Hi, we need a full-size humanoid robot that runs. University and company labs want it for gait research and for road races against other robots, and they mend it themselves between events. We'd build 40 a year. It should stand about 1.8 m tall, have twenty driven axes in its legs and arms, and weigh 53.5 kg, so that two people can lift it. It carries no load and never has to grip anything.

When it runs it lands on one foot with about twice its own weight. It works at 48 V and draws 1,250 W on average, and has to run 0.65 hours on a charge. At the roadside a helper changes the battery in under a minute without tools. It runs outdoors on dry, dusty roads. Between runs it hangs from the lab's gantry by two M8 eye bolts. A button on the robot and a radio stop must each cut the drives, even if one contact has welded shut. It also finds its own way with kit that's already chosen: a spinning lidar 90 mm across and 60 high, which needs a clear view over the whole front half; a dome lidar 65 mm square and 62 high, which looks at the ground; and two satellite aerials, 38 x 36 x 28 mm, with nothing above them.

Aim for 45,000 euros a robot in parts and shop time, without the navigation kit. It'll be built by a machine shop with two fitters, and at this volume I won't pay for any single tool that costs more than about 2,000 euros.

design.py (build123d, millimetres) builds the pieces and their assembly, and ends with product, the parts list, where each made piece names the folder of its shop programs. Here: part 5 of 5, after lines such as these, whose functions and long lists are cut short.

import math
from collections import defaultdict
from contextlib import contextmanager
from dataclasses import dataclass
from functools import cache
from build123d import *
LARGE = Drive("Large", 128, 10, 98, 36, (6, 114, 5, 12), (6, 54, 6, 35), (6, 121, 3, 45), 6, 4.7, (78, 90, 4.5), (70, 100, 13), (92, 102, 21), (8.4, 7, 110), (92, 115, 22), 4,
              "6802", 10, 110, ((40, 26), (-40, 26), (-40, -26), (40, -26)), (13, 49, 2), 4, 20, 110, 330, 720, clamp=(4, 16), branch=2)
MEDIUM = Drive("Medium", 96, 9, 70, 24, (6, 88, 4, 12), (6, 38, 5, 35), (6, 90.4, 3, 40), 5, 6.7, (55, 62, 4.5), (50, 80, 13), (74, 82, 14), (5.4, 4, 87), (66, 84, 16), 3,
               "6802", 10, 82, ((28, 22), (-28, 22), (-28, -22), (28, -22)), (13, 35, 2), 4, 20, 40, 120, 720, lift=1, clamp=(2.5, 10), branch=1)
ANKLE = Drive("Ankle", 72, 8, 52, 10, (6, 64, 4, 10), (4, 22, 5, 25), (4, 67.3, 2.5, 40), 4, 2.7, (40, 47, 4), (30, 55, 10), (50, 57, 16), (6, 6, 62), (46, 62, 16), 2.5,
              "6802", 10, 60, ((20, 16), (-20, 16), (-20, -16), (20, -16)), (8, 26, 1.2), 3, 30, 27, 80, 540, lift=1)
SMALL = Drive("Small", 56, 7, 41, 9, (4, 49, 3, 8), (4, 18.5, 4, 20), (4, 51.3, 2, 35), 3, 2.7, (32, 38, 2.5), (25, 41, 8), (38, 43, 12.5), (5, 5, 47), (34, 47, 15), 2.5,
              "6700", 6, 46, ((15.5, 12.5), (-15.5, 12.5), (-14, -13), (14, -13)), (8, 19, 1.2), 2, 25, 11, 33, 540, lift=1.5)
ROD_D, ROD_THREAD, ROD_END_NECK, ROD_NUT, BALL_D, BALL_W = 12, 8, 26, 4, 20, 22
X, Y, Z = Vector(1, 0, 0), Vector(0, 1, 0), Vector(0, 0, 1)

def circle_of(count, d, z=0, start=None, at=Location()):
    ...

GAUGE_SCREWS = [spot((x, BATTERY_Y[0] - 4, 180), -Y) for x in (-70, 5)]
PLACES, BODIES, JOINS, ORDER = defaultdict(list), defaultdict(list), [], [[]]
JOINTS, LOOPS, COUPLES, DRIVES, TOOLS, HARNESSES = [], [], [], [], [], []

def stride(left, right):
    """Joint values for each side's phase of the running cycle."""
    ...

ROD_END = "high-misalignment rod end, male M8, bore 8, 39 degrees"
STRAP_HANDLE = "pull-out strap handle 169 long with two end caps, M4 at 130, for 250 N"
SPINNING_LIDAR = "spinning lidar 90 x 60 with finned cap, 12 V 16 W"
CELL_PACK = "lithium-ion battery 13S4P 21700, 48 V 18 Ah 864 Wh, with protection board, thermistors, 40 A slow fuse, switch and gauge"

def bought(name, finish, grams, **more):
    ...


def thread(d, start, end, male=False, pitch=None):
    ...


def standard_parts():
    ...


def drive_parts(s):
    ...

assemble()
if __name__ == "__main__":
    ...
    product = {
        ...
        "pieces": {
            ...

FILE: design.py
            "Dowel 2x6": {"bought": "ISO2338 2x6"},
            "Dowel 4x12": {"bought": "ISO2338 4x12"},
            "Needle bearing": bought("full-complement drawn cup needle bearing HN1612, 16 x 22 x 12", "steel", 14),
            "Knee bearing": bought("full-complement drawn cup needle bearing, 20 x 26 x 12", "steel", 17),
            "Circlip": bought("circlip DIN 471 16 x 1", "blackened steel", 0.7, material="spring steel", flexible=True),
            "Thrust washer": bought("polymer thrust washer 20 x 32 x 1", "grey plastic", 0.7, material="acetal (POM)"),
            "Rod end": bought(ROD_END, "blackened steel", 24, threads=[thread(ROD_THREAD, (0, 0, 15), (0, 0, ROD_END_NECK + 14), True)]),
            "Rod end ball": bought(ROD_END, "steel", 26),
            "Jam nut": {"bought": "ISO4035 M8"},
            "Knee strain relief": bought("gripping grommet for a 12 hole in 2.5 sheet and 5 mm cable", "black rubber", 0.7, material="rubber"),
            "Knee grommet": bought("open grommet for a 12 hole in 2.5 sheet, bore 9", "black rubber", 0.4, material="rubber"),
            "Arm grommet": bought("slit strain-relief grommet for a 12 hole and 5 mm cable", "black rubber", 0.6, material="rubber"),
            "Lifting nut": bought("self-clinching nut M8, knurled collar", "zinc steel", 3.5, threads=[thread(8, (0, 0, -1.4), (0, 0, 5.5))]),
            "Battery pad": bought("self-adhesive urethane foam pad 80 x 10 x 7 with a polyethylene slide face", "black rubber", 2, material="foam"),
            "Catch bush": bought("hardened drill bush DIN 179, 5.2 x 10 x 10", "steel", 4.5),
            "Brake resistor": bought("aluminium-housed brake resistor 2.2 ohm 100 W with leads and a thermal switch that opens at 100 C", "#c8a040 anodised", 115),
            "Trunk clip": bought("nylon P-clip for 7 mm cable", "black plastic", 0.6),
            "Branch clip": bought("nylon P-clip for 5.5 mm cable", "black plastic", 0.5),
            "Signal clip": bought("nylon P-clip for 3 mm cable", "black plastic", 0.4),
            "Battery connector": bought("blind-mate battery connector 2-pole 60 V 90 A, with guide pins and an insert that floats 1 mm", "black plastic", 35, threads=[thread(3, (k * 14, 8, 0), (k * 14, 8, -10)) for k in (1, -1)]),
            "Motion computer": bought("fanless real-time computer 12 V 28 W with four CAN ports", "dark grey paint", 520),
            "Inertial unit": bought("inertial measurement unit 12 V 0.5 W, RS-485", "orange paint", 30),
            "Edge clip": bought("push-on edge clip with tie bridge, for 3 mm sheet", "black plastic", 0.4),
            "Navigation computer": bought("embedded GPU computer 12 V 50 W with heat sink and satellite receiver", "aluminium", 880),
            "Stop receiver": bought("radio stop receiver 12 V 0.5 W with two relay contacts", "black plastic", 35),
            "Board spacer": bought("aluminium spacer 6 x 3.2 x 8", "aluminium", 0.4),
            "Satellite aerial": bought("cased satellite patch aerial 38 x 36 x 28 with lead", "black plastic", 40, threads=[thread(3, (0, y, 0), (0, y, 7)) for y in (-10, 10)]),
            "Stop button": bought("emergency stop button 16 mm, latching, 2 NC 30 V 2 A", "red plastic", 18, threads=[thread(16, (0, 0, 0), (0, 0, -10), True, 1)]),
            "Stop button nut": bought("ring nut M16 x 1", "black plastic", 1, threads=[thread(16, (0, 0, 0), (0, 0, 3), False, 1)]),
            "Spinning lidar": bought(SPINNING_LIDAR, "black plastic", 330, threads=[thread(3, q.position, q.position + Z * 7) for q in circle_of(4, 56)]),
            "Spinning lidar cap": bought(SPINNING_LIDAR, "aluminium", 120),
            "Dome lidar": bought("dome lidar 65 x 65 x 62, 12 V 6.5 W", "#1c2a3a plastic", 265, threads=[thread(3, (x, y, 0), (x, y, 7)) for x in (-24, 24) for y in (-18, 18)]),
            "Light strip": bought("blue LED strip 12 V 2 W, self-adhesive", "white plastic", 4),
            "Cable gland": bought("cable gland M8 for 3 to 5 mm", "black plastic", 2, threads=[thread(8, (0, 0, 0), (0, 0, -6), True)]),
            "Wrist screw": {"bought": "TAPPING 2.2x6.5"},
            "Hook-and-loop pad": bought("self-adhesive hook-and-loop pad 70 x 25", "black plastic", 2),
            "Race beacon": bought("sealed self-contained race timing tag 100 x 22 x 16", "#c8ccd0 plastic", 40),
            "Insert M3": {"bought": "INSERT M3x4"},
            "Fan": bought("fan 60 x 15, 12 V 2 W", "black plastic", 35),
            "Battery pack": bought(CELL_PACK, "blue plastic", 4600, threads=[thread(3, q.position + Y * 4.2, q.position + Y * 10.2) for q in GAUGE_SCREWS]),
            "Battery gauge": bought(CELL_PACK, "#10281a plastic", 15),
            "Battery handle": bought(STRAP_HANDLE, "black plastic", 22),
            "Handle cap": bought(STRAP_HANDLE, "black plastic", 7, threads=[thread(4, (0, 0, 0), (0, 0, -8))]),
            "Battery catch": bought("index plunger M8 with rest position, pin 5, stainless", "stainless steel", 14, threads=[thread(8, (0, 0, 0), (0, 0, -5), True)]),
            **drive_parts(LARGE), **drive_parts(MEDIUM), **drive_parts(ANKLE), **drive_parts(SMALL), **standard_parts()},
        "bodies": BODIES, "joins": JOINS, "joints": JOINTS, "loops": LOOPS, "couples": COUPLES, "drives": DRIVES, "tools": TOOLS,
        "harnesses": HARNESSES,
        "order": ORDER[0],
        "balances": True,
        "show": [{"move": stride((k + 3) % 4, (k + 1) % 4), "seconds": 0.5, "steady": True} for k in range(12)],
        "spec": {"grams": 53500, "volts": 48, "watts": 1250, "run_hours": 0.65, "use": "outdoor", "mates": [["Lifting nut-1", "M8"], ["Lifting nut-2", "M8"]]},  # in dry weather only: the drives have gaskets and the boards are varnished, but torso and plugs are open to the air
    }
